I want us to make a fixed-gear bicycle for the city. It's for commuters and couriers on flat streets who ride all year, leave the bike out in the rain and want very little on it that can go wrong. Black, with plenty of red. Riders weigh up to 100 kg and stand on the pedals when the lights change. They cruise at about 25 km/h, and their legs should turn 60 to 75 times a minute at that speed. It gets carried upstairs, so 13.5 kg at most, and it has to slip between cars, so no wider than 680 mm.

These riders slow down with their legs, but I also want one hand brake that stops a full-weight rider from 25 km/h within 8 m on a dry road, with no more than 180 N at the lever. Some dealers will add a second brake at the back, and they must be able to do that without touching the frame. Owners should be able to keep the chain tight until it's worn out, move the saddle through at least 120 mm of height and the bar through at least 30 mm, all with ordinary hand tools. Our dealers stock 25-622 tyres, so it has to take those, and the other wearing parts should be ones that any bike shop has. For strength and clearances, go by the city class of ISO 4210.

Plan on 20,000 a year at a middling price. We're a metalworking and welding shop. Two things we can't do: taper or swell a tube, and bend a rod into a long loop that comes back beside itself.

## Design

**What a standing rider does to it**

A 100 kg rider puts about 1,000 N on one pedal. With 170 mm cranks and a chainring of 93 mm pitch radius, the chain pulls 1,000 × 170 / 93 = 1.83 kN. On a fixed drive the legs can also push backwards, so every joint in the drive has to hold both ways.

Stopping from 25 km/h in 8 m takes 3.0 m/s², or about 340 N at the tyre for 113.5 kg. For the frame and fork I count on 570 N, when the rear wheel is close to lifting.

For the gear I take 46 teeth on 16. One turn of the cranks covers 2.875 × π × 0.678 = 6.12 m, so 25 km/h is 68 turns a minute. A 44 on 18 would ask 80.

**A short steel diamond**

The frame is welded from S355 tube. An aluminium frame would be lighter, but it needs heat treatment after welding, and the steel tubes, head tube and shell weigh only about 2.7 kg. The top tube is 25 mm and the down tube 28 mm, both with 1.5 mm walls because they take the braking. The seat tube and stays have 1.2 mm.

Head and seat tubes stand at 75 degrees. With 40 mm of fork offset the trail is 49 mm, for quick turning. The wheelbase is 1,005 mm. At 990 the bicycle would turn a little more quickly, but with too little toe room, as the check shows.

Since we can't taper tube, the fork blades stay 25 mm wide and a forged end narrows to the axle. The chainstays stay 18 mm and round, which brings them close to the tyre, so each has a dent 2 mm deep beside it.

**Keeping the chain tight both ways**

A sprung idler fails here, because back pressure pulls the lower run straight. An eccentric bracket works, but chain is shortened two links at a time, which moves the axle 12.7 mm. A drum that holds the 34.8 mm bearing cups and shifts them that far is over 47 mm across, where a standard threaded shell is 40 mm.

So the axle slides in rear-facing slots, pushed by an M3 screw on each side and clamped by its nuts. It moves 12 mm forward, of which the tyre allows 6, and 13 mm back. A chain worn by 1% has grown 12 mm and needs 6 mm of that.

Forward pedalling tightens the cog on its right-hand thread. Back pressure tries to unscrew it, so a lockring with a left-hand thread sits against it. The rear hub has a cog on each side, and turning the wheel round brings up a fresh one.

**One brake, on the front rim**

The front wheel gains load in a stop, so the brake goes there. A 160 mm disc would feel 340 × 339 / 70 = 1.65 kN, all held by one fork blade. At the rim the same stop takes 370 N, so I choose a side-pull caliper.

The fingers pull 70 mm from the lever's pivot and the cable 22 mm from it: 180 × 70 / 22 = 570 N. The caliper turns this into 570 × 43 / 50.5 = 490 N at each pad. The rims are anodised red, and the pads will wear their tracks bright.

For a second brake, the seatstay bridge is drilled and two clips under the top tube guide a cable.

**A bar that moves without touching the bearings**

A stem clamped outside the steerer changes height with spacers, and the headset has to be set again each time. A quill inside a threaded 1 inch steerer needs one bolt. It moves 7 mm down and 27 mm up to its mark.

The bar is 22.2 mm tube. The stem's eye has to pass its bends, and over the eye's 36 mm width a 90 mm bend sweeps 24.3 mm, so the bore is 25.4 mm. We can't swell the bar to fill it, so a sleeve in two halves does.

**A saddle on two rods**

One looped rail is beyond our benders. Two separate 8 mm rods, 44 mm apart, hook into pockets in the shell's tail and are held at the nose by a screwed bumper. A toothed cradle on the post sets the tilt in steps of 2.5 degrees.

The 220 mm post slides 83 mm down and 66 mm up to its mark. Fully raised, with 1,000 N set 50 mm ahead of the tail's end and the saddle slid right back, the lever at the collar is 142 mm: 142 N m / 857 mm³ = 166 MPa. The mark's groove, 0.15 mm deep, lies right there and makes it 142 / 792 = 179 MPa. 6061-T6 yields at about 250.

**Making 20,000 of them**

- Frame tubes are sawn, notched and vented, and the chainstays are dented in a press. Head tube and shell are sawn long, then faced and bored after welding, which pulls them out of true.
- Cranks, stem, hubs, post head, brake arms and fork ends are forged. The volume pays for dies, and the shapes need draft and one parting. Machining follows on the fits.
- Rims are extruded, rolled and joined by a bonded sleeve, so they keep one section all round.
- Dropouts, pedal cages and the chainring are blanked. Saddle shell, pad, grips and plugs are moulded.
- Axles and spindle are turned from 42CrMo4. The spindle and pedal axles are hardened and ground for their bearings.

Bearings, chain, tyres, tubes, nipples, brake pads, cable, reflectors and nearly all screws are bought in catalogue sizes. Shell, cog, chainring and pedal threads or bolt circles are standard too.

**Order of assembly**

Weld, finish and paint the frame and fork. Build the wheels. Press in the head cups, fit the fork and lock the headset over its keyed washer. Fit the bracket, then the cranks with the chainring. Slide in the rear wheel, close the chain, tension it and tighten the nuts. Then come front wheel, stem with bar, lever, grips, caliper and cable, and last the post, saddle and pedals.

**Check against the brief**

The model still lacks three changes named below, the cartridge bracket, the thicker stem and the shorter axle slots. All hold up its release.

- Mass: met, 11.97 kg of the 13.5 allowed.
- Width: met, about 618 mm over the bar plugs, against 680.
- Cadence: met, 68 a minute, between 60 and 75.
- Saddle and bar height: met, 149 mm and 34 mm where 120 and 30 are asked, with hex keys.
- Chain tension to the end of its life: met, 13 mm of take-up for 6 mm of need, with a 15 mm spanner and a hex key.
- 25-622 tyres: met. The rims are 622 × 17C, and the fork crown clears the front tyre by √(25² + 345²) − 339 = 6.9 mm, against 6.
- Common spares: missed for the crank bearings, a double-row 17 × 30 × 10 mm size that most bike shops would have to order. A bought square-taper cartridge bracket has to replace them, our spindle and the cups; its length is to be worked out from the chain line. Chain, cog, brake pads, tubes and grips are everyday sizes. A shop's saddle with 7 mm rails is to be tested: the clamp can close on them, but its grooves are cut for 8 mm.
- Colours: met, a black frame and fork with red rims, spokes, grips and saddle.
- Stopping: to be tested. With pad friction of 0.5 the sum gives 6 m.
- Rear brake: met, with a caliper that reaches 51 to 61 mm, depending on where the axle sits.
- Toe clearance: met. From pedal axle to front tyre is 613 − 170 − 339 = 104 mm, and the city class asks 100. A wheelbase of 990 mm would leave 598 − 170 − 339 = 89 mm, and a caught toe can throw the rider.
- Pedal to ground: met. The lowered pedal's outer edge is 168 mm out and 114 mm up, so the bicycle can lean atan(114 / 168) = 34 degrees, and the city class asks 25.
- Tyre to frame: missed at the front end of the slots. There the axle is 12 mm forward and the chainstay bridge clears the tyre by only 1 mm, so the slots have to end 6 mm further back. With the axle 6 mm forward it is met. Round chainstays would clear it by 5.0 mm there, against 6, and the dent, 1.9 mm deep at that point, makes this 5.0 + 1.9 = 6.9 mm. The bridge between them clears it by 7 mm there. Set 3 mm further from the shell, it would clear it by only 4.
- Strength for 100 kg and ISO 4210: to be tested.
- Rain: to be tested. Bearings are sealed and the shell drains.
- Price: not costed.

The places to watch in the tests:

- The chain-side bracket bearing carries 3.55 kN (2.4 from the chain and 2.6 from the pedal, at right angles), against a static rating of about 4.3. The cartridge bracket has to carry the same.
- The lower head bearing is a plain radial one and sees (570 × 834 − 1,000 × 174) / 133 = 2.3 kN. That rises towards 2.7 if the front wheel carries less, and the rating is about 2.9.
- The stem's knuckle has little to spare in fatigue, at an estimated 160 MPa. If it breaks the rider falls, so it has to be forged thicker, at the cost of some grams; the size is to be worked out.
- The brake pads stand 9 mm apart along the rim, because the arms lie one behind the other.
- The welds at the fork crown and between the seatstays are close together.

design.py (build123d, millimetres) builds the pieces and their assembly, and ends with product, the parts list, where each made piece names the folder of its shop programs. Its other words: bodies: what moves as one, the first standing still; joins: how the copies of a body hold; joints: a tree, each at 0 in the pose drawn; stops: copies that meet at the end of a range; couples: gears, screws, belts and cables; rolls: how it runs on the floor; springs: their two ends; cables: drawn only; order: each copy with the way it comes from, and how far; show: about six seconds of the product at work; stands: false if it is held, hung or bolted down; along: threaded on before the wire is fixed; seat: steadied by a rider; in_place: wound, tied or threaded where it sits; carries: the load of its use; yearly: how many are made in a year; spec: the ratings, loads, sizes and flows of such a product; turn: leaves its place by turning. Part 1 of 3:

FILE: design.py
"""Fixed-gear city bicycle. It faces -x, with the chain on its right (+y); the rear axle stands over the origin."""
import math
from functools import cache

from build123d import *


# Flat outlines are corners (x, y) and round pieces (diameter, z); a third number is the corner's radius.

# ---------------------------------------------------------------- frame
WHEEL_R, WHEELBASE, DROP, RAKE = 339, 1005, 42, 40
LEAN = 15  # head and seat tubes stand at 75 degrees
CENTRES = 395.4  # bracket to rear axle, for 94 links
STEER, FRONT_VALVE, REAR_VALVE, PEDAL_TILTS = -11, 158, -57, (65, 70)
STEER_RANGE = [-102, 207]
WALL, MAIN_WALL = 1.2, 1.5  # top and down tubes are thicker, for braking
FIT = 0.01  # interference of the bearing seats
HEAD_D, HEAD_WALL, HEAD_FROM, HEAD_TO = 35, 3, 398, 515  # heights run up the steering axis from the front axle
HEAD_SEAT, HEAD_SEAT_L = 30.1, 12  # takes the 30.2 cups of a 1 inch headset
HEAD_SEAM, SEAM_DEPTH, SEAM_R = 7, 0.4, 1  # the line under its top end
TOP_D, TOP_AT, DOWN_D, DOWN_AT = 25, 515, 28, 430  # top tube up the seat tube, down tube up the steering axis
SEAT_D, SEAT_L, SLIT, SLIT_L = 28, 565, 2.5, 36
SHELL_D, SHELL_WALL, SHELL_W, SHELL_BORE, SHELL_THREAD_L = 40, 3.5, 68, 33.75, 14  # ISO 6696 bracket shell
BSA, TPI24 = 34.8, 25.4 / 24  # 1.37 inch x 24: bracket cups and cogs
CHAINSTAY_D, CHAINSTAY_Y, CHAINSTAY_END = 18, 19, (-36, -17)  # the stays don't taper
DENT, DENT_R, DENT_AT = 2, 80, 297  # in the chainstays beside the tyre, from the dropouts
SEATSTAY_D, SEATSTAY_Y, SEATSTAY_END = 14, 6, (-22, 32)
BRIDGE_D, BRIDGE_HOLE, SEAT_BRIDGE_AT, CHAIN_BRIDGE_AT = 12, 6.5, 329, 323  # from the dropouts
VENT = 6  # under the joints
REAR_SPACING, FRONT_SPACING = 120, 100
DROPOUT_T, TAB_L, STAY_SLOT, AXLE_SLOT, SLOT_FRONT, CROTCH = 6, 12.5, 6.1, 10.2, -17, -29
CAP_T, CAP_FROM = 1.5, 3.3  # the caps that close the chainstays beside the dropouts
DROPOUT = [(24, 5.1, 1), (24, 14, 4), (0, 17, 20), (-20.8, 46.4, 1), (-34.5, 38.6, 1), (-25, 21, 10), (CROTCH, 8, 10), (CROTCH, -6.5, 3),
           (-48.7, -8.2, 1), (-47.2, -28, 1),
           (-30, -26.5, 20), (-8, -16, 20), (24, -14, 4), (24, -5.1, 1), (SLOT_FRONT, -5.1, 5), (SLOT_FRONT, 5.1, 5)]
TUG_L = 40
GUSSET_T, GUSSET_FROM, GUSSET_L, GUSSET_WRAP = 1.5, 16, 78, 100
GUIDES, BOSS_D, BOSS_L, BOSS_OUT = (88, 482), 8, 10, 5  # cable guides, forward from the seat tube
CLIP_T, CLIP_W, CLIP_L, CLIP_H, CLIP_R, SCREW_HOLE = 0.8, 9, 20, 6, 1, 4.5
COLLAR_H, BINDER_AT, BINDER_SEAT = 18, 20, 9
COLLAR_LIP, COLLAR_LIP_D = 1.5, 26  # rests on the seat tube's end
COLLAR = [(0, -COLLAR_H / 2), (33, -COLLAR_H / 2, 1.5), (34.5, 0), (33, COLLAR_H / 2, 1.5), (0, COLLAR_H / 2)]
EARS = [(0, -12), (14, -10.5, 2), (14, 10.5, 2), (0, 12)]

# ---------------------------------------------------------------- fork and headset
BLADE_D, BLADE_WALL, BLADE_BEND, BLADE_R, BLADE_FROM, CROWN_AT = 25, 1.5, 60, 50, 75, 371  # only the forged ends taper
END_T = 5
FORK_END = [(-13, -16, 6), (13, -16, 6), (13, 6, 12), (6, 26, 3), (-6, 26, 3), (-13, 6, 12)]
LIPS, LIP_H, NUT_SEAT = [(-12, -15, 5), (12, -15, 5), (12, -3, 2), (-12, -3, 2)], 2, 22.5  # they catch a slack axle nut (ISO 4210-2)
END_CONE = [(0, 14), (14, 15, 4), (BLADE_D, BLADE_FROM - 1.5), (21.4, BLADE_FROM + 0.3), (21.4, BLADE_FROM + 6, 2), (0, BLADE_FROM + 9)]
CROWN_D, CROWN_FROM, RACE_AT, STEERER_TO, STEERER_THREAD = 30, 345, 383, 546.5, 512
STEERER_D, QUILL_BORE, QUILL_BORE_FROM, BUTT_BORE = 25.4, 22.23, 440, 19  # butted 1 inch x 24 steerer for a 7/8 inch quill
CROWN_SEAT, CROWN_BORE = 26.45, 26.4  # 1 inch headset, ISO crown race
STEERER = [(BUTT_BORE, CROWN_FROM), (CROWN_D, CROWN_FROM), (CROWN_D, RACE_AT), (CROWN_SEAT, RACE_AT), (CROWN_SEAT, RACE_AT + 11),
           (STEERER_D, RACE_AT + 13), (STEERER_D, STEERER_TO), (QUILL_BORE, STEERER_TO), (QUILL_BORE, QUILL_BORE_FROM), (22, QUILL_BORE_FROM),
           (22, QUILL_BORE_FROM - 1), (BUTT_BORE, QUILL_BORE_FROM - 1.5)]
KEYWAY, KEYWAY_FLOOR, KEYWAY_FROM, HEAD_WASHER = 3, 11.7, 532, (25.6, 34, 1.5)  # the keyed washer keeps the locknut from turning the race
HEAD_BEARING, CUP_H = (30, 42, 7), 11.5
HEAD_CUP = [(27.5, -10), (30.2, -10), (30.2, 0), (36, 0), (45, 3, 3), (45, CUP_H), (42 - FIT, CUP_H), (42 - FIT, 4.5), (38.5, 4.5), (38.5, 3.5),
            (27.5, 3.5)]
RACE_SEAT = 29.93  # grows by 0.04 on the steerer, and stays a slip fit in the bearing's 30
CROWN_RACE = [(CROWN_BORE, 0), (36, 0), (42, 1.5), (42, 2.5), (33, 2.5), (33, 3.5), (RACE_SEAT, 3.5), (RACE_SEAT, 10), (CROWN_BORE, 10)]
TOP_RACE = [(STEERER_D, -6.5), (30 + FIT, -6.5), (30 + FIT, 0), (33, 0), (33, 1), (45, 1), (45, 4, 2), (36, 5.5), (36, 10), (STEERER_D, 10)]
HEAD_AF, RACE_HEX, RACE_H = 32, 5.5, 10
LOCKNUT_HEX, LOCKNUT_H, LOCKNUT_THREAD, LOCKNUT_LIP, LOCKNUT_LIP_D = 8, 12, 9, 10.6, 22.5  # the lip closes round the quill
STEERER_CORE = 24.26
LOCKNUT = [(STEERER_D, 0), (35, 0), (35, LOCKNUT_HEX - 1), (30, LOCKNUT_HEX), (30, LOCKNUT_H, 1.5), (LOCKNUT_LIP_D, LOCKNUT_H),
           (LOCKNUT_LIP_D, LOCKNUT_LIP), (STEERER_CORE, LOCKNUT_LIP), (STEERER_CORE, LOCKNUT_THREAD), (STEERER_D, LOCKNUT_THREAD)]

# ---------------------------------------------------------------- stem and handlebar
STEM_TOP, QUILL_D, QUILL_L, QUILL_HOLLOW, QUILL_DRILLED, NECK = 619, 22.15, 150, 14, 100, 45  # quill length, to the middle of its slant
KNUCKLE = [(0, -NECK), (QUILL_D, -NECK), (24, 3 - NECK), (24, -30, 40), (31, -1, 3), (0, 0.5)]
REACH, EXTENSION_AT, EXTENSION_D, EYE_D, EYE_W, EYE_DROP, EYE_BLEND = 76, -12, 21, 34, 36, 1, 6
PINCH_SLOPE, PINCH_AT, PINCH_SEAT, PINCH_SLIT = 32, 18, 11, 2
STEM_BOLT_L, STEM_BOLT_SEAT, WEDGE_D, WEDGE_L, WEDGE_ANGLE = 160, 8, 22, 22, 55
WEDGE_SLOPE = math.tan(math.radians(WEDGE_ANGLE))
QUILL_FOOT = -QUILL_L - QUILL_D / 2 * WEDGE_SLOPE
MARK_DEPTH, MARK_R, QUILL_MARK, POST_MARK = 0.15, 2.5, 70, 75  # rings for the least insertion (ISO 4210-2), from the foot
WEDGE_OUT = (QUILL_BORE - WEDGE_D) / 2  # drawn up the slant until it bears on the steerer
BAR_D, BAR_WALL, BAR_R = 22.2, 2.5, 90
EYE_BORE, SLEEVE_GAP = 25.4, 2
BAR = [(0, 40, 0), (-12, 112, 7), (-18, 305, 35)]  # the corners of its right half
GRIP_L, GRIP_BORE = 148, 21.6
GRIP = [(GRIP_BORE, -GRIP_L), (31, -GRIP_L), (34, 3 - GRIP_L, 3), (34, 8 - GRIP_L), (32, 9.5 - GRIP_L), (36, 24 - GRIP_L, 30), (36, -30, 60),
        (31, -9.5), (33, -8), (33, -3, 3), (30, 0), (GRIP_BORE, 0)]  # moulded in one with its lacing
STITCH, LACES, LACE_ANGLE, LACED = (5, 1.2), 24, 45, ((-5, 17), (5.5 - GRIP_L, 17.5))  # zigzags round both ends: their place and outer radius
SEAM_AT, SEAM_STITCHES, SEAM_PITCH, SEAM_TOP = -76, 19, 5, 18.5  # the seam along its underside
PLUG_BARBS = [corner for z in (-11, -8, -5) for corner in ((17.4, z - 2), (18, z), (17.4, z + 0.5))]
PLUG = [(14, -14), (16.6, -14), *PLUG_BARBS, (17.8, -3), (17.8, 0), (25, 0), (25, 2.4, 1.2), (0, 3), (0, 0.6), (13.3, 0.2)]

# ---------------------------------------------------------------- wheels
BEAD_R, RIM_R, RIM_IN, RIM_HALF = 311, 317, 275, 11  # ISO 5775, 622 x 17C
WELL_R, WELL_HALF, BEAD_HALF = 307.5, 5.4, 7.5  # the well takes the far bead while the tyre is fitted
RIM = [(RIM_IN, 4.6, 4), (285, 8.6, 30), (306, RIM_HALF), (RIM_R - 0.5, RIM_HALF), (RIM_R, RIM_HALF - 0.5), (RIM_R, 8.5), (315, 8.5), (314.5, 9.5),
       (BEAD_R, 9.5), (BEAD_R, BEAD_HALF), (WELL_R, WELL_HALF)]
RIM_HOLLOW = [(278.5, 4.5), (285.3, 7.3), (305, 9.5), (308.8, 9.5), (308.8, 7.8), (WELL_R - 1.4, 6.1)]
RIM_SEAM, RIM_SLEEVE_ARC, RIM_SLEEVE_T, GLUE = 0.04, 8, 1.3, 0.1  # degrees: a sleeve bonded in the hollow joins the ends, opposite the valve
TYRE_R, TYRE_T, VALVE_D, VALVE_TO, TAPE_TOP = 12.5, 2, 6, 258, WELL_R + 0.6  # tube and tape
SPOKES, CROSS, SPOKE_D, SPOKE_L, ELBOW, ELBOW_R, SPOKE_HEAD = 32, 3, 2, 269, 4.5, 2, (3.8, 1.4)  # the elbow: from under the head to the wire's middle
SPOKE_THREAD, SPOKE_PITCH = 12, 0.45  # 56 threads an inch
NIPPLE_R, STAGGER, NIPPLE_HOLE, ACCESS_HOLE = 277.5, 1, 4.3, 6.5
SEAT_SLOPE = math.tan(math.radians(31))  # the nipple sits in a drill's cone
FLANGE_D, FLANGE_AT, FLANGE_T, SPOKE_CIRCLE, SPOKE_HOLE = 70, 31, 3, 31, 2.6
FLANGE_FACE, BEVEL_D, FLANGE_EDGE = 33.2, 57, 2  # the rim of the flange is bevelled to the lean of the spokes
SPOKE_SINK = 4  # beds elbow or head; the holes' inner mouths are only tumbled
WINDOWS, WINDOW_AT, WINDOW_W, WINDOW_ARC = 5, 23.5, 6, 20
HUB_BEARING, HUB_BORE, AXLE_D, AXLE_BODY, THIN_NUT = (10, 26, 8), 15, 10, 14, 5  # 6000, M10 x 1 axles
FRONT_END, REAR_END, FRONT_AXLE, REAR_AXLE = FRONT_SPACING / 2 - THIN_NUT, REAR_SPACING / 2 - THIN_NUT, 68, 80
COG_AT, COG_W, LOCK_THREAD, LOCKRING_D, LOCKRING_T, NOTCHES = 39.5, 7, 32.8, 44, 5, 4  # 1.29 inch x 24, left-hand
HUB_THREADS = [(BSA, 33, COG_AT + 1.5, COG_AT + 6.5, False), (LOCK_THREAD, 31, COG_AT + 8, REAR_END, True)]  # diameter, relief, from, to, left-hand
BARREL = [(21, 12, 40), (30, FLANGE_AT - FLANGE_T / 2, 6), (FLANGE_D, FLANGE_AT - FLANGE_T / 2), (FLANGE_D, FLANGE_AT - FLANGE_T / 2 + FLANGE_EDGE),
          (BEVEL_D, FLANGE_FACE)]
FRONT_BOSS = [(38, FLANGE_FACE), (33, FRONT_END, 2)]
REAR_BOSS = [(38, FLANGE_FACE), (38, COG_AT),
             *(corner for d, relief, a, b, _ in HUB_THREADS for corner in ((relief, a - 1.5), (relief, a), (d, a), (d, b)))]

# ---------------------------------------------------------------- drive
PITCH, LINKS, ROLLER, CHAIN_IN, PLATE_T, PLATE_H, CHAIN_PIN = 12.7, 94, 7.75, 3.3, 1, 8.6, 3.6  # ISO 9633 chain, 1/2 x 1/8 inch
RING_TEETH, COG_TEETH, TOOTH_T, TOOTH_H, FLANK, CHAINLINE = 46, 16, 3, 3, 25, 45
TOOTH_RELIEF, RELIEF_L = 0.7, 4.5  # each side of a tooth falls away to its tip, and leads the chain on
RING_HOLE, BCD, ARMS, RING_BOLT_HOLE, LUG_D = 124, 130, 5, 10.2, 20  # 130 mm road bolt circle
CRANK_L, CRANK_AT, PARTING, BOSS_H, TAPER_L, PILOT = 170, 43, 18, 31, 20, 13
PULLER, PULLER_FROM = 22, TAPER_L + 1.5  # M22 x 1 for a crank puller
CRANK_BOSS = [(0, 0), (30, 0, 2), (37, PARTING), (34, BOSS_H, 4), (0, BOSS_H)]
CRANK_ARM = [(0, -15, 6), (120, -12, 200), (CRANK_L, -13, 6), (CRANK_L, 13, 6), (120, 12, 200), (0, 15, 6)]
ARM_OUT, ARM_IN = 11.5, 3.5  # from the parting
PEDAL_FACE, PEDAL_THREAD, TPI20 = 31, 14.29, 25.4 / 20  # 9/16 inch x 20, left-hand on the left
CRANK_EYE = [(0, 14), (28.5, 14, 2), (30, PARTING), (27, PEDAL_FACE + 1, 2), (0, PEDAL_FACE + 1)]
SPIDER_ROOT = Vector(24, 0).rotate(Axis.Z, 180 / ARMS)  # where two arms meet
SPIDER_ARM = [(BCD / 2, -8, 4), (BCD / 2, 8, 4), (SPIDER_ROOT.X, SPIDER_ROOT.Y, 10)]
BOSS_BLEND, SPIDER_BLEND = 6, 5  # where the crank's arm runs into its boss and into the spider
RING_SEAT = CHAINLINE + TOOTH_T / 2 - CRANK_AT
RING_BOLT_SEAT = RING_SEAT + 5
SPIDER_TAB = [(0, RING_SEAT - 1), (LUG_D - 2.5, RING_SEAT - 1, 1.5), (LUG_D, PARTING), (LUG_D - 0.6, PARTING + 3, 1.5), (0, PARTING + 3)]
SQUARE, SQUARE_TAPER, SPINDLE_END, SQUARE_L, FLAT_CUTTER, BOLT_TAPPED, BOLT_DRILLED = 12.7, 2, 60, 26, 10, 16, 19  # JIS square taper
CRANK_SQUARE, CRANK_SQUARE_R = 12.4, 1  # under the bolt; drawn up 1.3 the taper is 0.09 tight, with 3 more to go
BRACKET_BEARING, BRACKET_AT = (17, 30, 10), 23  # double-row 3903
BRACKET_TO = BRACKET_AT + BRACKET_BEARING[2]
CUP_FROM, CUP_TO, CUP_AF, CUP_PINS, CUP_PIN, CUP_RING_T = 22, 37.5, 36, 25, (3, 2.5), 4  # the left cup sets the bearings' play
CUP_INSIDE = [(18, CUP_TO), (18, 34), (26.5, 34), (26.5, BRACKET_TO)]
LEFT_CUP = [(30, CUP_FROM), (BSA, CUP_FROM), (BSA, CUP_TO), *CUP_INSIDE, (30, BRACKET_TO)]
RIGHT_CUP = [(30 - FIT, CUP_FROM), (BSA, CUP_FROM), (BSA, 32), (33, 32), (33, SHELL_W / 2), (SHELL_D, SHELL_W / 2), (SHELL_D, CUP_TO), *CUP_INSIDE,
             (30 - FIT, BRACKET_TO)]
PEDAL_BEARINGS, PEDAL_SEATS, PEDAL_AF = ((12, 21, 5), (8, 16, 5)), (13, 66), 15  # 6801 and 688
PEDAL_SHOULDER, PEDAL_FILLET = PEDAL_SEATS[0] - 0.3, 0.5  # 0.3 of end play: the nut clamps the 688 alone, against its own shoulder
PEDAL_SEAT_TO, PEDAL_NECK, PEDAL_RELIEF_D = 20, 70.5, 12.4
PEDAL_FROM, PEDAL_TO, PEDAL_HALF, PEDAL_ARMS, PEDAL_BORE, PEDAL_RELIEF, CAGE_TAPPED, CAGE_DRILLED = 9.5, 82, 31, (16, 74), 13, 18, 8, 10
PEDAL_BARREL = [(0, PEDAL_FROM - 3.5), (26, PEDAL_FROM - 1, 2), (26, 22, 6), (18, 31, 14), (18, 55, 14), (22, 63, 6), (22, PEDAL_TO + 1, 2),
                (0, PEDAL_TO + 3.5)]
PEDAL_WEB = [(PEDAL_HALF + 1, 10.5, 2.5), (PEDAL_HALF + 1, 21, 2.5), (5, 24, 12), (5, 66, 12), (PEDAL_HALF + 1, 69, 2.5), (PEDAL_HALF + 1, 79.5, 2.5)]
PEDAL_CAP = [(13, -5), (15.6, -5), (16.7, -3.3), (16.3, -2.8), (16.3, 0), (20, 0), (20, 1.5), (14, 4.5, 6), (0, 5), (0, 3), (12.6, 2, 2)]
CAGE_T, CAGE_H, CAGE_FROM, CAGE_TO, CAGE_R, CAGE_WINDOW = 2, 26, 5, 94, 4, 12
SCALLOP_D, SCALLOP, LEG_SCALLOPS, END_SCALLOPS = 14, 3, (15, 30, 45, 60, 75), (-15, 0, 15)
SCALLOP_ROWS = [s * ((CAGE_H + SCALLOP_D) / 2 - SCALLOP) for s in (-1, 1)]
REFLECTOR, PEGS, PEG_D = (48, 14, 6), (33, 57), 4

# ---------------------------------------------------------------- seat
POST_D, POST_WALL, POST_L, POST_TOP, SPIGOT_D, SPIGOT_L = 25.4, 2.2, 220, 645, 21.5, 40  # 25.4 post
POST_NECK = [(0, 0), (POST_D, 0), (POST_D, 22, 6), (0, 25)]
SETBACK, RAILS_AT, LUG_W, RAIL_BOLT_L = 24, 34, 27, 50  # the middle of the clamp, from the post's top
POST_LUG = [(2, 2, 4), (SETBACK + 11, 3, 6), (SETBACK + 16, 27.5, 3), (-6, 27.5, 4)]
TILT_AT, CRADLE_R, TILT, BARREL_NUT = 17, 32, 7.5, (12, 20)  # the clamp tilts about its barrel nut, above the rails
SERRATION, SERRATION_H, SERRATED = 2.5, 0.6, 45  # teeth on cradle and head lock the tilt: degrees apart, height, degrees each way
RAIL_BOLT_SEAT = RAIL_BOLT_L - BARREL_NUT[0] / 2  # below the nut's axis
RAIL_D, RAIL_Y, RAIL_R, RAIL_HOLE = 8, 22, 16, 8.5
NOSE_Y, NOSE_Z, NOSE_TIP, NOSE_SCREW = 6.5, 26, -113, -104  # the bumper's screw passes between the rails' front ends
TAIL_Z, TAIL_TIP = 45, 76  # the rails' rear ends lie in pockets, and the bumper's stop keeps them there
RAIL = [(NOSE_TIP, NOSE_Y, NOSE_Z), (-76, NOSE_Y, NOSE_Z), (-38, RAIL_Y, 0), (25, RAIL_Y, 0), (52, RAIL_Y, TAIL_Z), (TAIL_TIP, RAIL_Y, TAIL_Z)]
CLAMP_L, CLAMP_H = 32, CRADLE_R - TILT_AT
CLAMP = [(30, 1, 1), (30, 7, 3), (13, CLAMP_H, 16)]
POCKET_L, POCKET_WALL, POCKET_BRIDGE, POCKET_PLAY = 11, 3, 4, 0.05  # the bridge across its mouth bears on the rail
BUMPER_FROM, BUMPER_TO, BUMPER_W, BUMPER_T, STOP_T, STOP_H = -143, -95, 19, 4, 3, 8
BOSS_UP, NOSE_BOSS, NOSE_RIB, NOSE_PILOT = 2.5, 9, 2.5, 3.5  # what the rails' front ends carry the shell by
SADDLE = [(-147, 5, 27, 34, 0), (-143, 13, 25, 41, 0), (-131, 19, 23, 49, 0), (-110, 21, 20, 57, 0), (-70, 24, 29, 60, 0), (-30, 35, 31, 61, 0),
          (10, 57, 24, 65, 1), (45, 70, 22, 72, 3), (75, 69, 34, 81, 7), (98, 58, 50, 85, 9), (109, 40, 58, 80, 6),
          (113, 16, 61, 70, 1)]  # x, half width, lower edge, top, and the dip between the lobes of its tail
ARCH = [(0.995, 0.2), (0.95, 0.55), (0.83, 0.79), (0.62, 0.93), (0.33, 0.99), (0, 1.03)]  # its section: shares of the height and of the half width
FOAM_TOP, FOAM_SIDE, SHELL_T = 10, 4.5, 3.5

# ---------------------------------------------------------------- brake: a side-pull caliper
BRAKE_AT, BRAKE_FLAT, BRAKE_SEAT, BRAKE_HOLE = 362, 13, 16, 6.2
COLLAR_ON_BOLT, PIVOT_D, JOURNAL_FROM, JOURNAL_TO, ARM_T, HOUSING_ARM_AT, CABLE_ARM_AT = 15, 10, 21, 36, 7, 24.6, 33.6
ARM_WASHER, FRONT_WASHER, NUT_AT = (10.5, 20, 2), (6.4, 18, 1.6), 38.8  # two jammed nuts set the arms' end play
CENTRE_BOLT = [(0, -36), (6, -36), (6, 0), (COLLAR_ON_BOLT, 0), (COLLAR_ON_BOLT, JOURNAL_FROM), (PIVOT_D - 0.05, JOURNAL_FROM),
               (PIVOT_D - 0.05, JOURNAL_TO), (4.6, JOURNAL_TO), (4.6, JOURNAL_TO + 1.5), (6, JOURNAL_TO + 1.5), (6, 48), (0, 48)]
PAD_DROP, PAD_GAP, SHOE, SHOE_T, FOOT_T, FOOT_FROM, FOOT_TO, PAD_SLOT = 50.5, 1.5, (50, 8.5, 5.5), 3, 5, -43, -62, (5.3, 6)

PAD_SEAT = RIM_HALF + PAD_GAP + SHOE[2] + SHOE_T
LEG = [(-10, -10, 9), (12, -12, 14), (21.5, -28, 16), (20.5, -50, 2.5), (27, -50, 2.5), (35, -24, 25)]
HOUSING_ARM = [*LEG, (23, -2, 5), (33, 14, 25), (34, 44, 2.5), (26, 44, 2.5), (24, 18, 14), (10, 8, 14), (-10, 10, 9)]
CABLE_ARM = [(-24, -5, 30), (-45, -20, 6), (-56, -10, 6), (-44, 1, 12), (-20, 9, 30), (4, 12, 30), (25, 1, 22), *LEG[:0:-1]]

FOOT = [(PAD_SEAT - 1.2, FOOT_TO, 2.5), (PAD_SEAT + FOOT_T + 1.2, FOOT_TO, 2.5), (PAD_SEAT + FOOT_T + 1.2, -39, 2.5), (PAD_SEAT - 1.2, -39, 2.5)]
FOOT_CUTTER = 6
FOOT_CUTS = (PAD_SEAT - FOOT_CUTTER / 2, PAD_SEAT + FOOT_T + FOOT_CUTTER / 2)
ADJUSTER_AT, ADJUSTER_BOSS, ANCHOR = (35, 46), [(0, -12), (13, -11, 2), (13, 0.5, 1.5), (0, 1.2)], (-46, -10)
WIRE_D, WIRE_SLOPE, WIRE_FLAT = 1.6, 11, 1.4  # the wire runs through the pinch bolt, flattened under its head
ANCHOR_HOLE, PINCH_WASHER = 6.2, (6, 12, 1.6)
SPRING_D, SPRING_R, SPRING_AT, SPRING_TOP, SPRING_HOOK, SPRING_SLOT = 2.2, 5, 16, 5, (27.5, -27), 2.5
COIL_AT, COIL_R, COIL_PITCH = 15.5, 6, 2.5  # a coil on each side of the bolt, which winds tighter as the brake closes
LEVER_AT, LEVER_DROOP, LEVER_PIVOT, NIPPLE_AT, LEVER_PIN = GRIP_L + 9, 24, (27, 2), (49, 2), 5
CLEVIS, CLEVIS_FROM, CLEVIS_FLOOR, BAND_SCREW, BAND_SEAT, BAND_SLIT = 7, 17, -6, -17, 8, 1.5
BAND = [(0, -9), (30, -6.5, 2), (30, 6.5, 2), (0, 9)]
BRACKET = [(4, -6, 3), (30, -10, 12), (42, -24, 3), (56, -24, 3), (56, -3, 5), (32, 11, 7), (4, 6, 3)]
LEVER_HEAD = [(20, -4.5, 5), (36, -4.5, 10), (42, CLEVIS_FLOOR, 3), (56, CLEVIS_FLOOR, 3), (60, 24, 3), (50, 24, 3), (43, 11, 8), (20, 9, 6)]
LEVER_BLADE = [(48, 14, 3), (59, 12, 3), (68, 44, 50), (70, 80, 20), (77, 91, 3), (70, 96, 3), (62.5, 83, 26), (60, 46, 45)]
BRACKET_T, CABLE_SLIT, CABLE_SAW, CABLE_SAW_AT = 13, 2.5, 50, (67.5, -13)  # the cable swings in a slit of the lever
LEVER_BITE, LEVER_TRAVEL, ARM_RATIO = 6.7, 18, 0.255  # the pads meet the rim; the hardest squeeze, 11.5 degrees short of the grip; arm to lever

# ---------------------------------------------------------------- places
ACROSS, FLIP = Rot(90, 0, 0), Rot(180, 0, 0)  # a piece's z to the left; end for end
ENDS = (Pos(), FLIP)
REAR = Vector(0, 0, WHEEL_R)
BB = Vector(-math.sqrt(CENTRES**2 - DROP**2), 0, WHEEL_R - DROP)
SEAT = Pos(BB) * Rot(Y=LEAN)
HEAD = Pos(-WHEELBASE, 0, WHEEL_R) * Rot(Y=LEAN) * Pos(RAKE, 0, 0)
FORK = HEAD * Rot(Z=STEER)
UP, SIDE = Vector(0, 0, 1).rotate(Axis.Y, LEAN), Vector(0, 1, 0)


def spot(place, x=0, y=0, z=0):
    return (place * Pos(x, y, z)).position


def way(place, x=0, y=0, z=1):
    return spot(place, x, y, z) - place.position


def toward(a, b):
    """At a, with z toward b and y as nearly across the bicycle as can be."""
    run = Vector(b) - Vector(a)
    return Plane(a, x_dir=SIDE.cross(run) if abs(run.normalized().Y) < 0.99 else (1, 0, 0), z_dir=run).location


def tube_between(a, b, d, copes, wall=WALL):
    """A tube's place and sizes; copes are the (point, direction, diameter) of the tubes that it meets."""
    place = toward(a, b)
    back = place.inverse()
    return dict(place=place, d=d, wall=wall, length=(b - a).length, copes=[(spot(back, *p), way(back, *u), size) for p, u, size in copes])


def stay_end(end, side):
    return REAR + (end[0], side * (REAR_SPACING + DROPOUT_T) / 2, end[1])


def bridge_between(stays, at):
    copes = [(spot(stay["place"], z=at), way(stay["place"]), stay["d"]) for stay in stays]
    return tube_between(copes[0][0], copes[1][0], BRIDGE_D, copes)


CLUSTER, DOWN_TOP = spot(SEAT, z=TOP_AT), spot(HEAD, z=DOWN_AT)
TOP_FRONT = spot(HEAD, z=(CLUSTER.Z - HEAD.position.Z) / UP.Z)
ON_HEAD, ON_SEAT, ON_SHELL = (DOWN_TOP, UP, HEAD_D), (CLUSTER, UP, SEAT_D), (BB, SIDE, SHELL_D)
TOP_TUBE = tube_between(CLUSTER, TOP_FRONT, TOP_D, [ON_SEAT, (TOP_FRONT, UP, HEAD_D)], MAIN_WALL)
DOWN_TUBE = tube_between(DOWN_TOP, BB, DOWN_D, [ON_HEAD, ON_SHELL, (BB, UP, SEAT_D)], MAIN_WALL)
SEAT_TUBE = tube_between(BB, spot(SEAT, z=SEAT_L), SEAT_D, [ON_SHELL])
CHAINSTAYS = [tube_between(stay_end(CHAINSTAY_END, s), BB + SIDE * s * CHAINSTAY_Y, CHAINSTAY_D,
                           [(BB + SIDE * s * CHAINSTAY_Y, SIDE, SHELL_D)]) for s in (-1, 1)]
SEATSTAYS = [tube_between(stay_end(SEATSTAY_END, s), CLUSTER + SIDE * s * SEATSTAY_Y, SEATSTAY_D, [ON_SEAT]) for s in (-1, 1)]
SEAT_BRIDGE, CHAIN_BRIDGE = bridge_between(SEATSTAYS, SEAT_BRIDGE_AT), bridge_between(CHAINSTAYS, CHAIN_BRIDGE_AT)
BLADE_Y = (FRONT_SPACING + END_T) / 2
BLADE = toward((-RAKE, 0, 0), (0, 0, CROWN_AT))
BLADE_L = math.hypot(RAKE, CROWN_AT)
BLADE_COPE = (Vector(0, 0, BLADE_L), way(BLADE.inverse()), CROWN_D)
EXTENSION = Pos(0, 0, EXTENSION_AT) * Rot(Y=-LEAN)  # level
EYE = EXTENSION * Pos(-REACH, 0, -EYE_DROP)
PINCH = EYE * Rot(Y=PINCH_SLOPE) * Pos(PINCH_AT, 0, 0) * FLIP  # in the slit, z toward the bolt's head
STEM = FORK * Pos(0, 0, STEM_TOP)
BAR_AT = STEM * Pos(EYE.position)
BAR_PATH = [(x, -y, z) for x, y, z in BAR[::-1]] + BAR
BAR_ENDS = [BAR_AT * toward(end, inner) * FLIP for end, inner in (BAR_PATH[:2], BAR_PATH[:-3:-1])]
GRIPS = [Plane(end.position, x_dir=way(end).cross(way(FORK, 1, 0, -0.4)) * side, z_dir=way(end)).location for end, side in zip(BAR_ENDS, (-1, 1))]
SLEEVE = BAR_AT * Plane((0, 0, 0), x_dir=(BAR[0][0] - BAR[1][0], 0, BAR[0][2] - BAR[1][2]), z_dir=(0, 1, 0)).location  # x to the outside of the bends
LEVER = Plane(spot(BAR_ENDS[0], z=-LEVER_AT), x_dir=way(BAR_ENDS[0]).cross(UP),
              z_dir=way(BAR_ENDS[0])).location * ACROSS * Rot(Y=LEVER_DROOP)  # x ahead, y outward
BRAKE = FORK * Plane((-BRAKE_FLAT, 0, BRAKE_AT), x_dir=(0, -1, 0), z_dir=(-1, 0, 0)).location  # z ahead, y up, x to the left
HOUSING_SIDE, CABLE_SIDE = BRAKE * Pos(0, 0, HOUSING_ARM_AT) * Rot(Y=180), BRAKE * Pos(0, 0, CABLE_ARM_AT)
POST = SEAT * Pos(0, 0, POST_TOP)
LEVEL = Rot(Y=-LEAN)
RAILS = POST * LEVEL * Pos(SETBACK, 0, RAILS_AT)
REAR_HUB, FRONT_HUB = Pos(REAR) * ACROSS, FORK * Pos(-RAKE, 0, 0) * ACROSS
WHEELS = (FRONT_HUB * Rot(Z=FRONT_VALVE), REAR_HUB * Rot(Z=REAR_VALVE))
RING_R, COG_R = (PITCH / 2 / math.sin(math.pi / n) for n in (RING_TEETH, COG_TEETH))
CHAIN_SLOPE, CHAIN_FALL = math.degrees(math.asin(DROP / CENTRES)), math.degrees(math.asin((RING_R - COG_R) / CENTRES))
CHAIN_RUN = CENTRES * math.cos(math.radians(CHAIN_FALL)) / PITCH
CHAIN = Pos(BB) * ACROSS * Rot(Z=CHAIN_SLOPE) * Pos(0, 0, -CHAINLINE)
SPINDLE = Pos(BB) * ACROSS * Rot(Z=CHAIN_SLOPE + 90 - CHAIN_FALL + 8.5 * 360 / RING_TEETH)  # the teeth lie between the rollers
COG = REAR_HUB * Rot(Z=CHAIN_SLOPE + 90 - CHAIN_FALL + (CHAIN_RUN % 1 - 0.5) * 360 / COG_TEETH)
CRANKS = (SPINDLE * Rot(Z=180) * Pos(0, 0, CRANK_AT), SPINDLE * FLIP * Pos(0, 0, CRANK_AT))
PEDALS = [Pos(spot(crank, CRANK_L, 0, PEDAL_FACE)) * ACROSS * end * Rot(Z=tilt) for crank, end, tilt in zip(CRANKS, ENDS, PEDAL_TILTS)]
RING_BOLTS = [Rot(Z=180 + k * 360 / ARMS) * Pos(BCD / 2, 0, 0) for k in range(ARMS)]
CAGE_SIDES = [Rot(Z=turn) * Pos(PEDAL_HALF + CAGE_T, 0, 0) * Rot(Y=90) for turn in (0, 180)]  # z out of the cage, x toward the crank


def lacing(k):
    """Spoke k from the valve: its hole in the flange, its own place and its nipple's. Pairs lead and trail in turn, the leading ones outside."""
    side, lead, turn = (-1) ** k, (-1) ** (k // 2), (k + 0.5) * 360 / SPOKES
    hole = Vector(SPOKE_CIRCLE, 0, side * FLANGE_AT).rotate(Axis.Z, turn + lead * CROSS * 720 / SPOKES)
    seat = Vector(NIPPLE_R, 0, side * STAGGER).rotate(Axis.Z, turn)
    run, stand = seat - hole, ELBOW - FLANGE_T / 2 - 0.26
    across = run.cross(Vector(0, 0, side * lead)).cross(run)
    line = Plane(hole, x_dir=across, z_dir=run).location * Rot(Y=-math.degrees(math.asin(stand / run.length))) * Pos(stand, 0, 0)
    return hole, line, line * Pos(0, 0, math.sqrt(run.length**2 - stand**2))


LACING = [lacing(k) for k in range(SPOKES)]

# ---------------------------------------------------------------- shapes that several pieces use
BASE = (Align.CENTER, Align.CENTER, Align.MIN)
CUT = Mode.SUBTRACT


def outline(corners):
    """A face from corners (x, y) or (x, y, radius)."""
    points, runs = [Vector(c[:2]) for c in corners], []
    for before, here, after, corner in zip(points[-1:] + points, points, points[1:] + points[:1], corners):
        u, v = (here - before).normalized(), (after - here).normalized()
        cut = corner[2] * math.tan(math.radians(u.get_angle(v)) / 2) if corner[2:] else 0
        runs.append((here - u * cut, u, here + v * cut))
    arcs = [Edge.make_tangent_arc(*run) for run in runs if run[0] != run[2]]
    face = Face(Wire(arcs + [Edge.make_line(a[2], b[0]) for a, b in zip(runs, runs[1:] + runs[:1])]))
    return face if face.normal_at().Z > 0 else -face


def both_sides(half):
    """The corners above the x axis, and their mirror image."""
    return [(x, -y, *r) for x, y, *r in half[::-1]] + half


def section(profile, edge=0.4):
    """Half the section of a round piece, from corners (diameter, z) up the outside and down the inside; square outer edges are chamfered."""
    points, corners = [Vector(d / 2, z) for d, z, *_ in profile], []
    for before, here, after, given in zip(points[-1:] + points, points, points[1:] + points[:1], profile):
        u, v = here - before, after - here
        if edge and here.X and len(given) == 2 and u.normalized().cross(v.normalized()).Z > 0.999 and min(u.length, v.length) > 2.5 * edge:
            corners += [tuple(here - u.normalized() * edge)[:2], tuple(here + v.normalized() * edge)[:2]]
        else:
            corners.append((here.X, here.Y, *given[2:]))
    return outline(corners)


def turned(profile, edge=0.4):
    face = section(profile, edge)
    with BuildPart() as part:
        with BuildSketch(Plane.XZ):
            add(face)
        revolve(axis=Axis.Z)
    return part.part


def forged(corners, up, down=None, edge=1.5, angle=5):
    """A slab with draft both ways from the parting at z = 0, and rounded edges."""
    face, halves = outline(corners), []
    for height in (up, down or up):
        with BuildPart() as half:
            extrude(face, amount=height)
            draft(half.faces().filter_by(Axis.Z, reverse=True), Plane.XY, angle)
            fillet(half.edges().group_by(Axis.Z)[-1], min(edge, 0.7 * height))
        halves.append(half.part)
    return halves[0] + halves[1].mirror(Plane.XY)


def rod(place, d, start, end):
    """A cylinder along the z of a place."""
    return place * Pos(0, 0, start) * Solid.make_cylinder(d / 2, end - start)


def drilled(place, d, depth):
    """A blind hole down the z of a place, with the drill's point."""
    return place * turned([(0, -depth - d / 2 * SEAT_SLOPE), (d, -depth), (d, 0), (0, 0)], 0)


def ring_groove(d, z, depth, radius):
    return Pos(0, 0, z) * Solid.make_torus(d / 2 - depth + radius, radius)


def bent(points, radius, d, wall=0):
    with BuildPart() as part:
        with BuildLine() as path:
            FilletPolyline(*points, radius=radius)
        with BuildSketch(Plane(points[0], z_dir=Vector(points[1]) - Vector(points[0]))):
            Circle(d / 2)
            if wall:
                Circle(d / 2 - wall, mode=CUT)
        sweep(path=path.wire())
    return part.part


def cope(point, direction, d):
    return rod(Plane(point, z_dir=direction).location, d, -70, 70)


def coped(tube):
    with BuildPart() as part:
        with BuildSketch():
            Circle(tube["d"] / 2)
            Circle(tube["d"] / 2 - tube["wall"], mode=CUT)
        extrude(amount=tube["length"])
        for other in tube["copes"]:
            add(cope(*other), mode=CUT)
    return part.solids().sort_by(SortBy.VOLUME)[-1]


def vents(place, tubes):
    """Where the tubes that meet a piece open into it: a point on its axis and the way out."""
    back = place.inverse()
    return [Plane(spot(back, *a), z_dir=way(back, *(b - a))).location for a, b in tubes]


# ---------------------------------------------------------------- frame
HEAD_TUBE, SHELL = HEAD * Pos(0, 0, HEAD_FROM), Pos(BB) * ACROSS
HEAD_VENTS = vents(HEAD_TUBE, [(TOP_FRONT, CLUSTER), (DOWN_TOP, BB)])
SEAT_VENTS = vents(SEAT_TUBE["place"], [(CLUSTER, TOP_FRONT), *[(spot(s["place"], z=s["length"]), s["place"].position) for s in SEATSTAYS]])
SHELL_VENTS = vents(SHELL, [(BB, CLUSTER), (BB, DOWN_TOP), (BB, BB - (0, 0, 1)),
                            *[(spot(s["place"], z=s["length"]), s["place"].position) for s in CHAINSTAYS]])  # the third drains it
GUIDE_AT = [Pos(0, 0, at) * Rot(Y=-90) * Pos(0, 0, TOP_D / 2 + BOSS_OUT) for at in GUIDES]


def make_head_tube():
    with BuildPart() as part:
        Cylinder(HEAD_D / 2, HEAD_TO - HEAD_FROM, align=BASE)
        Hole(HEAD_D / 2 - HEAD_WALL)
        with Locations((0, 0, 0), (0, 0, HEAD_TO - HEAD_FROM)):
            Cylinder(HEAD_SEAT / 2, 2 * HEAD_SEAT_L, mode=CUT)
        add(ring_groove(HEAD_D, HEAD_TO - HEAD_FROM - HEAD_SEAM, SEAM_DEPTH, SEAM_R), mode=CUT)
        add([rod(vent, VENT, 0, HEAD_D) for vent in HEAD_VENTS], mode=CUT)
    return part.part


def make_top_tube():
    with BuildPart() as part:
        add(coped(TOP_TUBE))
        add([rod(guide, BOSS_D, -BOSS_L, 0) for guide in GUIDE_AT], mode=CUT)
    return part.part


def make_down_tube():
    return coped(DOWN_TUBE)


def make_seat_tube():
    with BuildPart() as part:
        add(coped(SEAT_TUBE))
        with BuildSketch(Plane.YZ):
            with Locations((0, SEAT_L)):
                SlotCenterToCenter(2 * SLIT_L, SLIT, rotation=90)
        extrude(amount=SEAT_D, mode=CUT)
        add([rod(vent, VENT, 0, SEAT_D) for vent in SEAT_VENTS], mode=CUT)
    return part.part


def make_bracket_shell():
    with BuildPart() as part:
        Cylinder(SHELL_D / 2, SHELL_W)
        Hole(SHELL_BORE / 2)
        with Locations((0, 0, -SHELL_W / 2), (0, 0, SHELL_W / 2)):
            Cylinder(BSA / 2, 2 * SHELL_THREAD_L, mode=CUT)  # left-hand on the chain's side
        add([rod(vent, VENT, 0, SHELL_D) for vent in SHELL_VENTS], mode=CUT)
    return part.part


def stay_slot(tube):
    """At the stay's end: x up the stay in the dropout's plane, y across the bicycle."""
    across = way(tube["place"].inverse(), *SIDE)
    return Plane((0, 0, 0), x_dir=Vector(0, 0, 1) - across * across.Z, z_dir=(1, 0, 0)).location


def stay(tube):
    with BuildPart() as part:
        add(coped(tube))
        with BuildSketch(stay_slot(tube)):
            SlotCenterToCenter(2 * TAB_L, STAY_SLOT)
        extrude(amount=tube["d"], both=True, mode=CUT)
    return part.part


def make_chainstay():
    """Dented on the tyre's side; the wall keeps its thickness."""
    press = Pos(0, CHAINSTAY_D / 2 - DENT + DENT_R, DENT_AT) * Rot(Y=90)
    with BuildPart() as floor:
        add(rod(press, 2 * (DENT_R + WALL), -CHAINSTAY_D, CHAINSTAY_D))
        add(rod(Pos(), CHAINSTAY_D - WALL, 0, 2 * DENT_AT), mode=Mode.INTERSECT)
    with BuildPart() as part:
        add(stay(CHAINSTAYS[0]))
        add(floor.part)
        add(rod(press, 2 * DENT_R, -CHAINSTAY_D, CHAINSTAY_D), mode=CUT)
    return part.part


def make_stay_cap():
    with BuildPart() as part:
        with BuildSketch():
            Circle(CHAINSTAY_D / 2)
            split(bisect_by=Plane.XZ.offset(CAP_FROM))
            fillet(vertices(), 0.8)
        extrude(amount=-CAP_T)
    return part.part


def make_left_seatstay():  # the weld to the dropout fills a seatstay's end
    return stay(SEATSTAYS[0])


def make_right_seatstay():
    return stay(SEATSTAYS[1])


def bridge_hole(tube):
    """Square to the stays."""
    return Plane((0, 0, tube["length"] / 2), z_dir=tube["copes"][0][1].cross(Vector(0, 0, 1))).location


def bridge(tube):
    with BuildPart() as part:
        add(coped(tube))
        add(rod(bridge_hole(tube), BRIDGE_HOLE, -BRIDGE_D, BRIDGE_D), mode=CUT)
    return part.part


def make_seatstay_bridge():
    return bridge(SEAT_BRIDGE)


def make_chainstay_bridge():
    return bridge(CHAIN_BRIDGE)


def make_dropout():
    with BuildPart() as part:
        extrude(outline(DROPOUT), amount=DROPOUT_T / 2, both=True)
        add(rod(Rot(Y=90), 3, CROTCH - 1, SLOT_FRONT + 2), mode=CUT)  # M3, for the tension screw
    return part.part


def make_gusset():
    with BuildPart() as part:
        with BuildSketch(Plane.XZ.rotated((0, 0, -GUSSET_WRAP / 2))):
            with Locations((DOWN_D / 2, GUSSET_FROM)):
                Rectangle(GUSSET_T, GUSSET_L - GUSSET_FROM, align=Align.MIN)
        revolve(axis=Axis.Z, revolution_arc=GUSSET_WRAP)
        add(cope(*DOWN_TUBE["copes"][0]), mode=CUT)
    return part.part


def make_guide_boss():
    with BuildPart() as part:
        Cylinder(BOSS_D / 2, BOSS_L, align=(Align.CENTER, Align.CENTER, Align.MAX))
        Hole(2)  # M4
    return part.part


def channel(width, depth, thick, radius):
    """The section of a U of sheet, its back on y = 0 and its legs toward -y."""
    x = width / 2
    return outline([(-x, -depth), (-x, 0, radius + thick), (x, 0, radius + thick), (x, -depth), (x - thick, -depth), (x - thick, -thick, radius),
                    (thick - x, -thick, radius), (thick - x, -depth)])


def make_guide_clip():
    with BuildPart() as part:
        extrude(Plane.XZ * channel(CLIP_L, CLIP_H, CLIP_T, CLIP_R), amount=CLIP_W / 2, both=True)
        Hole(SCREW_HOLE / 2)
    return part.part


BINDER = Pos(BINDER_AT, 0, 0) * ACROSS


def collar_forging():
    with BuildPart() as part:
        add(turned(COLLAR, 0))
        add(BINDER * turned(EARS, 0))
    return part.part


def make_seat_collar():
    with BuildPart() as part:
        add(collar_forging())
        add([rod(Pos(), COLLAR_LIP_D, 0, COLLAR_H), rod(Pos(), SEAT_D, -COLLAR_H, COLLAR_H / 2 - COLLAR_LIP)], mode=CUT)
        Box(2 * BINDER_AT, SLIT, COLLAR_H, align=(Align.MIN, Align.CENTER, Align.CENTER), mode=CUT)
        add([rod(BINDER, 11, BINDER_SEAT, 20), rod(BINDER, 6.6, 0, 20), rod(BINDER, 6, -20, 0)], mode=CUT)  # M6
    return part.part

# ---------------------------------------------------------------- fork and headset
def make_steerer():
    with BuildPart() as part:
        add(turned(STEERER))
        with Locations((-CROWN_D, 0, BRAKE_AT), (CROWN_D, 0, BRAKE_AT)):
            Box(2 * (CROWN_D - BRAKE_FLAT), CROWN_D, BRAKE_SEAT, mode=CUT)  # seats for the brake
        with Locations((0, 0, BRAKE_AT)):
            Cylinder(BRAKE_HOLE / 2, 2 * CROWN_D, rotation=(0, 90, 0), mode=CUT)
            Cylinder(VENT / 2, 2 * CROWN_D, rotation=(90, 0, 0), mode=CUT)
        with BuildSketch(Plane.YZ.offset(KEYWAY_FLOOR)):
            with Locations((0, STEERER_TO)):
                SlotCenterToCenter(2 * (STEERER_TO - KEYWAY_FROM), KEYWAY, rotation=90)
        extrude(amount=2, mode=CUT)
    return part.part


def blade_path(side):
    return [(0, side * BLADE_Y, BLADE_FROM), (0, side * BLADE_Y, BLADE_L - BLADE_Y / math.tan(math.radians(BLADE_BEND))), (0, 0, BLADE_L)]


def blade(side):
    with BuildPart() as part:
        add(bent(blade_path(side), BLADE_R, BLADE_D, BLADE_WALL))
        add(cope(*BLADE_COPE), mode=CUT)
    return part.part


def make_left_blade():
    return blade(-1)


def make_right_blade():
    return blade(1)

def fork_end_forging():
    with BuildPart() as part:
        add(ACROSS * forged(FORK_END, END_T / 2, edge=1))
        add(ACROSS * forged(LIPS, END_T / 2 + LIP_H, 1, edge=0.8))
        add(turned(END_CONE, 0))
    return part.part


def make_fork_end():
    with BuildPart() as part:
        add(fork_end_forging())
        add(rod(ACROSS, NUT_SEAT, END_T / 2, END_T + LIP_H), mode=CUT)
        with BuildSketch(Plane.XZ):
            with Locations((0, -10 - (AXLE_SLOT - AXLE_D) / 2)):
                SlotCenterToCenter(20, AXLE_SLOT, rotation=90)
        extrude(amount=END_T, both=True, mode=CUT)
    return part.part


def make_head_cup():
    return turned(HEAD_CUP)


def make_crown_race():
    return turned(CROWN_RACE)


def with_hexagon(profile, start, end):
    with BuildPart() as part:
        add(turned(profile))
        with BuildSketch(Plane.XY.offset(start)):
            Circle(HEAD_AF)
            RegularPolygon(HEAD_AF / 2, 6, major_radius=False, mode=CUT)
        extrude(amount=end - start, mode=CUT)
    return part.part


def make_top_race():
    return with_hexagon(TOP_RACE, RACE_HEX, RACE_H)


def make_head_washer():
    bore, outside, thick = HEAD_WASHER
    with BuildPart() as part:
        with BuildSketch():
            Circle(outside / 2)
            Circle(bore / 2, mode=CUT)
            with Locations((KEYWAY_FLOOR + 0.15, 0)):
                RectangleRounded(3, KEYWAY - 0.3, 0.3, align=(Align.MIN, Align.CENTER))
        extrude(amount=thick)
    return part.part


def make_locknut():
    return with_hexagon(LOCKNUT, 0, LOCKNUT_HEX)


# ---------------------------------------------------------------- stem and handlebar
SLANT = Pos(0, 0, -QUILL_L) * Rot(Y=-WEDGE_ANGLE)


def stem_forging():
    with BuildPart() as part:
        add(turned(KNUCKLE, 0))
        add(rod(EXTENSION * Rot(0, -90, 90), EXTENSION_D, 0, REACH))
        fillet(part.edges(Select.NEW), 2)
        add(EYE * ACROSS * turned([(0, -EYE_W / 2), (EYE_D - 3, -EYE_W / 2, 2), (EYE_D, 0), (EYE_D - 3, EYE_W / 2, 2), (0, EYE_W / 2)], 0))
        fillet(part.edges(Select.NEW), EYE_BLEND)
        add(PINCH * turned([(0, -10), (15, -9), (15, PINCH_SEAT + 0.5, 2), (0, PINCH_SEAT + 1.2)], 0))
    return part.part


def make_stem():
    with BuildPart() as part:
        add(stem_forging())
        add(rod(Pos(), QUILL_D, -QUILL_L - QUILL_D, -NECK))
        split(bisect_by=Plane(SLANT))
        add(ring_groove(QUILL_D, QUILL_FOOT + QUILL_MARK, MARK_DEPTH, MARK_R), mode=CUT)
        add([rod(Pos(), 9, -QUILL_L, 1), rod(Pos(), 14, -STEM_BOLT_SEAT, 1),
             drilled(Pos(0, 0, QUILL_FOOT) * FLIP, QUILL_HOLLOW, QUILL_DRILLED)], mode=CUT)
        add(rod(EYE * ACROSS, EYE_BORE, -EYE_W, EYE_W), mode=CUT)
        add([rod(PINCH, 14, PINCH_SEAT, 20), rod(PINCH, 6.6, 0, 20), rod(PINCH, 6, -16, 0), drilled(PINCH, 5, 18)], mode=CUT)  # M6
        with Locations(PINCH):
            Box(18, 2 * EYE_W, PINCH_SLIT, mode=CUT)
    return part.part


def make_wedge():
    with BuildPart() as part:
        Cylinder(WEDGE_D / 2, 2 * WEDGE_L)
        split(bisect_by=Plane(Rot(Y=-WEDGE_ANGLE)), keep=Keep.BOTTOM)
        Hole(4, WEDGE_L)  # M8
    return part.part


def make_handlebar():
    return bent(BAR_PATH, BAR_R, BAR_D, BAR_WALL)


def sleeve_section():
    with BuildSketch() as sketch:
        Circle(EYE_BORE / 2)
        Circle(BAR_D / 2, mode=CUT)
        split(bisect_by=Plane.YZ.offset(SLEEVE_GAP / 2))
    return sketch.face()


def make_bar_sleeve():
    return extrude(sleeve_section(), amount=EYE_W / 2, both=True)


def make_grip():
    stitches = [Rot(Z=k * 360 / LACES) * Pos(r, 0, z) * Rot(X=(-1) ** k * LACE_ANGLE) for z, r in LACED for k in range(LACES)]
    stitches += [Pos(SEAM_TOP, 0, SEAM_AT + (k - SEAM_STITCHES // 2) * SEAM_PITCH) * Rot(X=LACE_ANGLE) for k in range(SEAM_STITCHES)]
    with BuildPart() as part:
        add(turned(GRIP, 0))
        with BuildSketch(*[Plane(place * RADIAL) for place in stitches]):
            SlotOverall(*STITCH)
        extrude(amount=-3)
    return part.part


def make_bar_plug():
    return turned(PLUG, 0)


# ---------------------------------------------------------------- wheels
def ring(face, arc=360, middle=0):
    with BuildPart() as part:
        with BuildSketch(Plane.XZ.rotated((0, 0, middle - arc / 2 % 180))):
            add(face)
        revolve(axis=Axis.Z, revolution_arc=arc)
    return part.part


def rim_section():
    return (outline(both_sides(RIM)) - outline(both_sides(RIM_HOLLOW))).face()


def rim_sleeve_section():
    outside = offset(outline(both_sides([*RIM_HOLLOW[:3], (RIM_HOLLOW[-1][0], RIM_HOLLOW[2][1])])), -GLUE)
    return (outside - offset(outside, -RIM_SLEEVE_T)).face()


def make_rim_sleeve():
    return ring(rim_sleeve_section(), RIM_SLEEVE_ARC, 180)


RADIAL = Rot(Y=90)


def make_rim():
    hole = turned([(0, -8), (NIPPLE_HOLE, -8), (NIPPLE_HOLE, (NIPPLE_HOLE / 2 - 2) * SEAT_SLOPE), (ACCESS_HOLE, (ACCESS_HOLE / 2 - 2) * SEAT_SLOPE),
                   (ACCESS_HOLE, 37), (0, 37)], 0)
    with BuildPart() as part:
        add(ring(rim_section(), 360 - RIM_SEAM))
        add([nipple * hole for _, _, nipple in LACING] + [rod(RADIAL, VALVE_D + 0.5, RIM_IN - 1, BEAD_R)], mode=CUT)
    return part.part


SPOKE_PATH = [(-ELBOW, 0, 0), (0, 0, 0), (0, 0, SPOKE_L)]


def make_spoke():
    with BuildPart() as part:
        add(bent(SPOKE_PATH, ELBOW_R, SPOKE_D))
        add(rod(Rot(Y=-90), SPOKE_HEAD[0], ELBOW, ELBOW + SPOKE_HEAD[1]))
    return part.part


def hub_profile(boss, end):
    _, seat, width = HUB_BEARING
    inside = [(HUB_BORE, end - width - 1), (21, end - width - 1), (21, end - width), (seat - FIT, end - width), (seat - FIT, end)]
    return both_sides(BARREL + boss) + both_sides(inside)[::-1]


FRONT_HUB_SHELL, REAR_HUB_SHELL = hub_profile(FRONT_BOSS, FRONT_END), hub_profile(REAR_BOSS, REAR_END)


def hub(profile):
    with BuildPart() as part:
        add(turned(profile))
        with Locations(*[hole for hole, _, _ in LACING]):
            Cylinder(SPOKE_HOLE / 2, 2 * FLANGE_T, mode=CUT)
        with Locations(*[Plane(hole, z_dir=(0, 0, hole.Z)).offset((FLANGE_T - SPOKE_SINK) / 2).location for hole, _, _ in LACING]):
            Cone(0, SPOKE_SINK, SPOKE_SINK, align=BASE, mode=CUT)
        with BuildSketch():
            with PolarLocations(0, WINDOWS):
                SlotArc(Edge.make_circle(WINDOW_AT, start_angle=-WINDOW_ARC / 2, end_angle=WINDOW_ARC / 2), WINDOW_W)
        extrude(amount=FLANGE_AT + FLANGE_T, both=True, mode=CUT)
    return part.part


def make_front_hub():
    return hub(FRONT_HUB_SHELL)


def make_rear_hub():
    return hub(REAR_HUB_SHELL)


def axle_profile(hub_end, end):
    shoulder = hub_end - HUB_BEARING[2]
    return both_sides([(AXLE_BODY, shoulder), (AXLE_D, shoulder), (AXLE_D, end), (0, end)])


def make_front_axle():
    return turned(axle_profile(FRONT_END, FRONT_AXLE), 0.6)


def make_rear_axle():
    return turned(axle_profile(REAR_END, REAR_AXLE), 0.6)


# ---------------------------------------------------------------- drive
def teeth(count):
    """A sprocket's corners, with a tooth on +x."""
    radius, seat, slope = PITCH / 2 / math.sin(math.pi / count), ROLLER / 2 + 0.1, math.radians(FLANK)
    root = radius - seat / math.sin(slope)
    half = (radius + TOOTH_H - root) * math.tan(slope)
    tip = math.sqrt((radius + TOOTH_H) ** 2 - half**2)
    gap = [(tip, -(tip - root) * math.tan(slope), 1), (root, 0, seat), (tip, (tip - root) * math.tan(slope), 1)]
    return [(*tuple(Vector(x, y).rotate(Axis.Z, (k + 0.5) * 360 / count))[:2], r) for k in range(count) for x, y, r in gap]
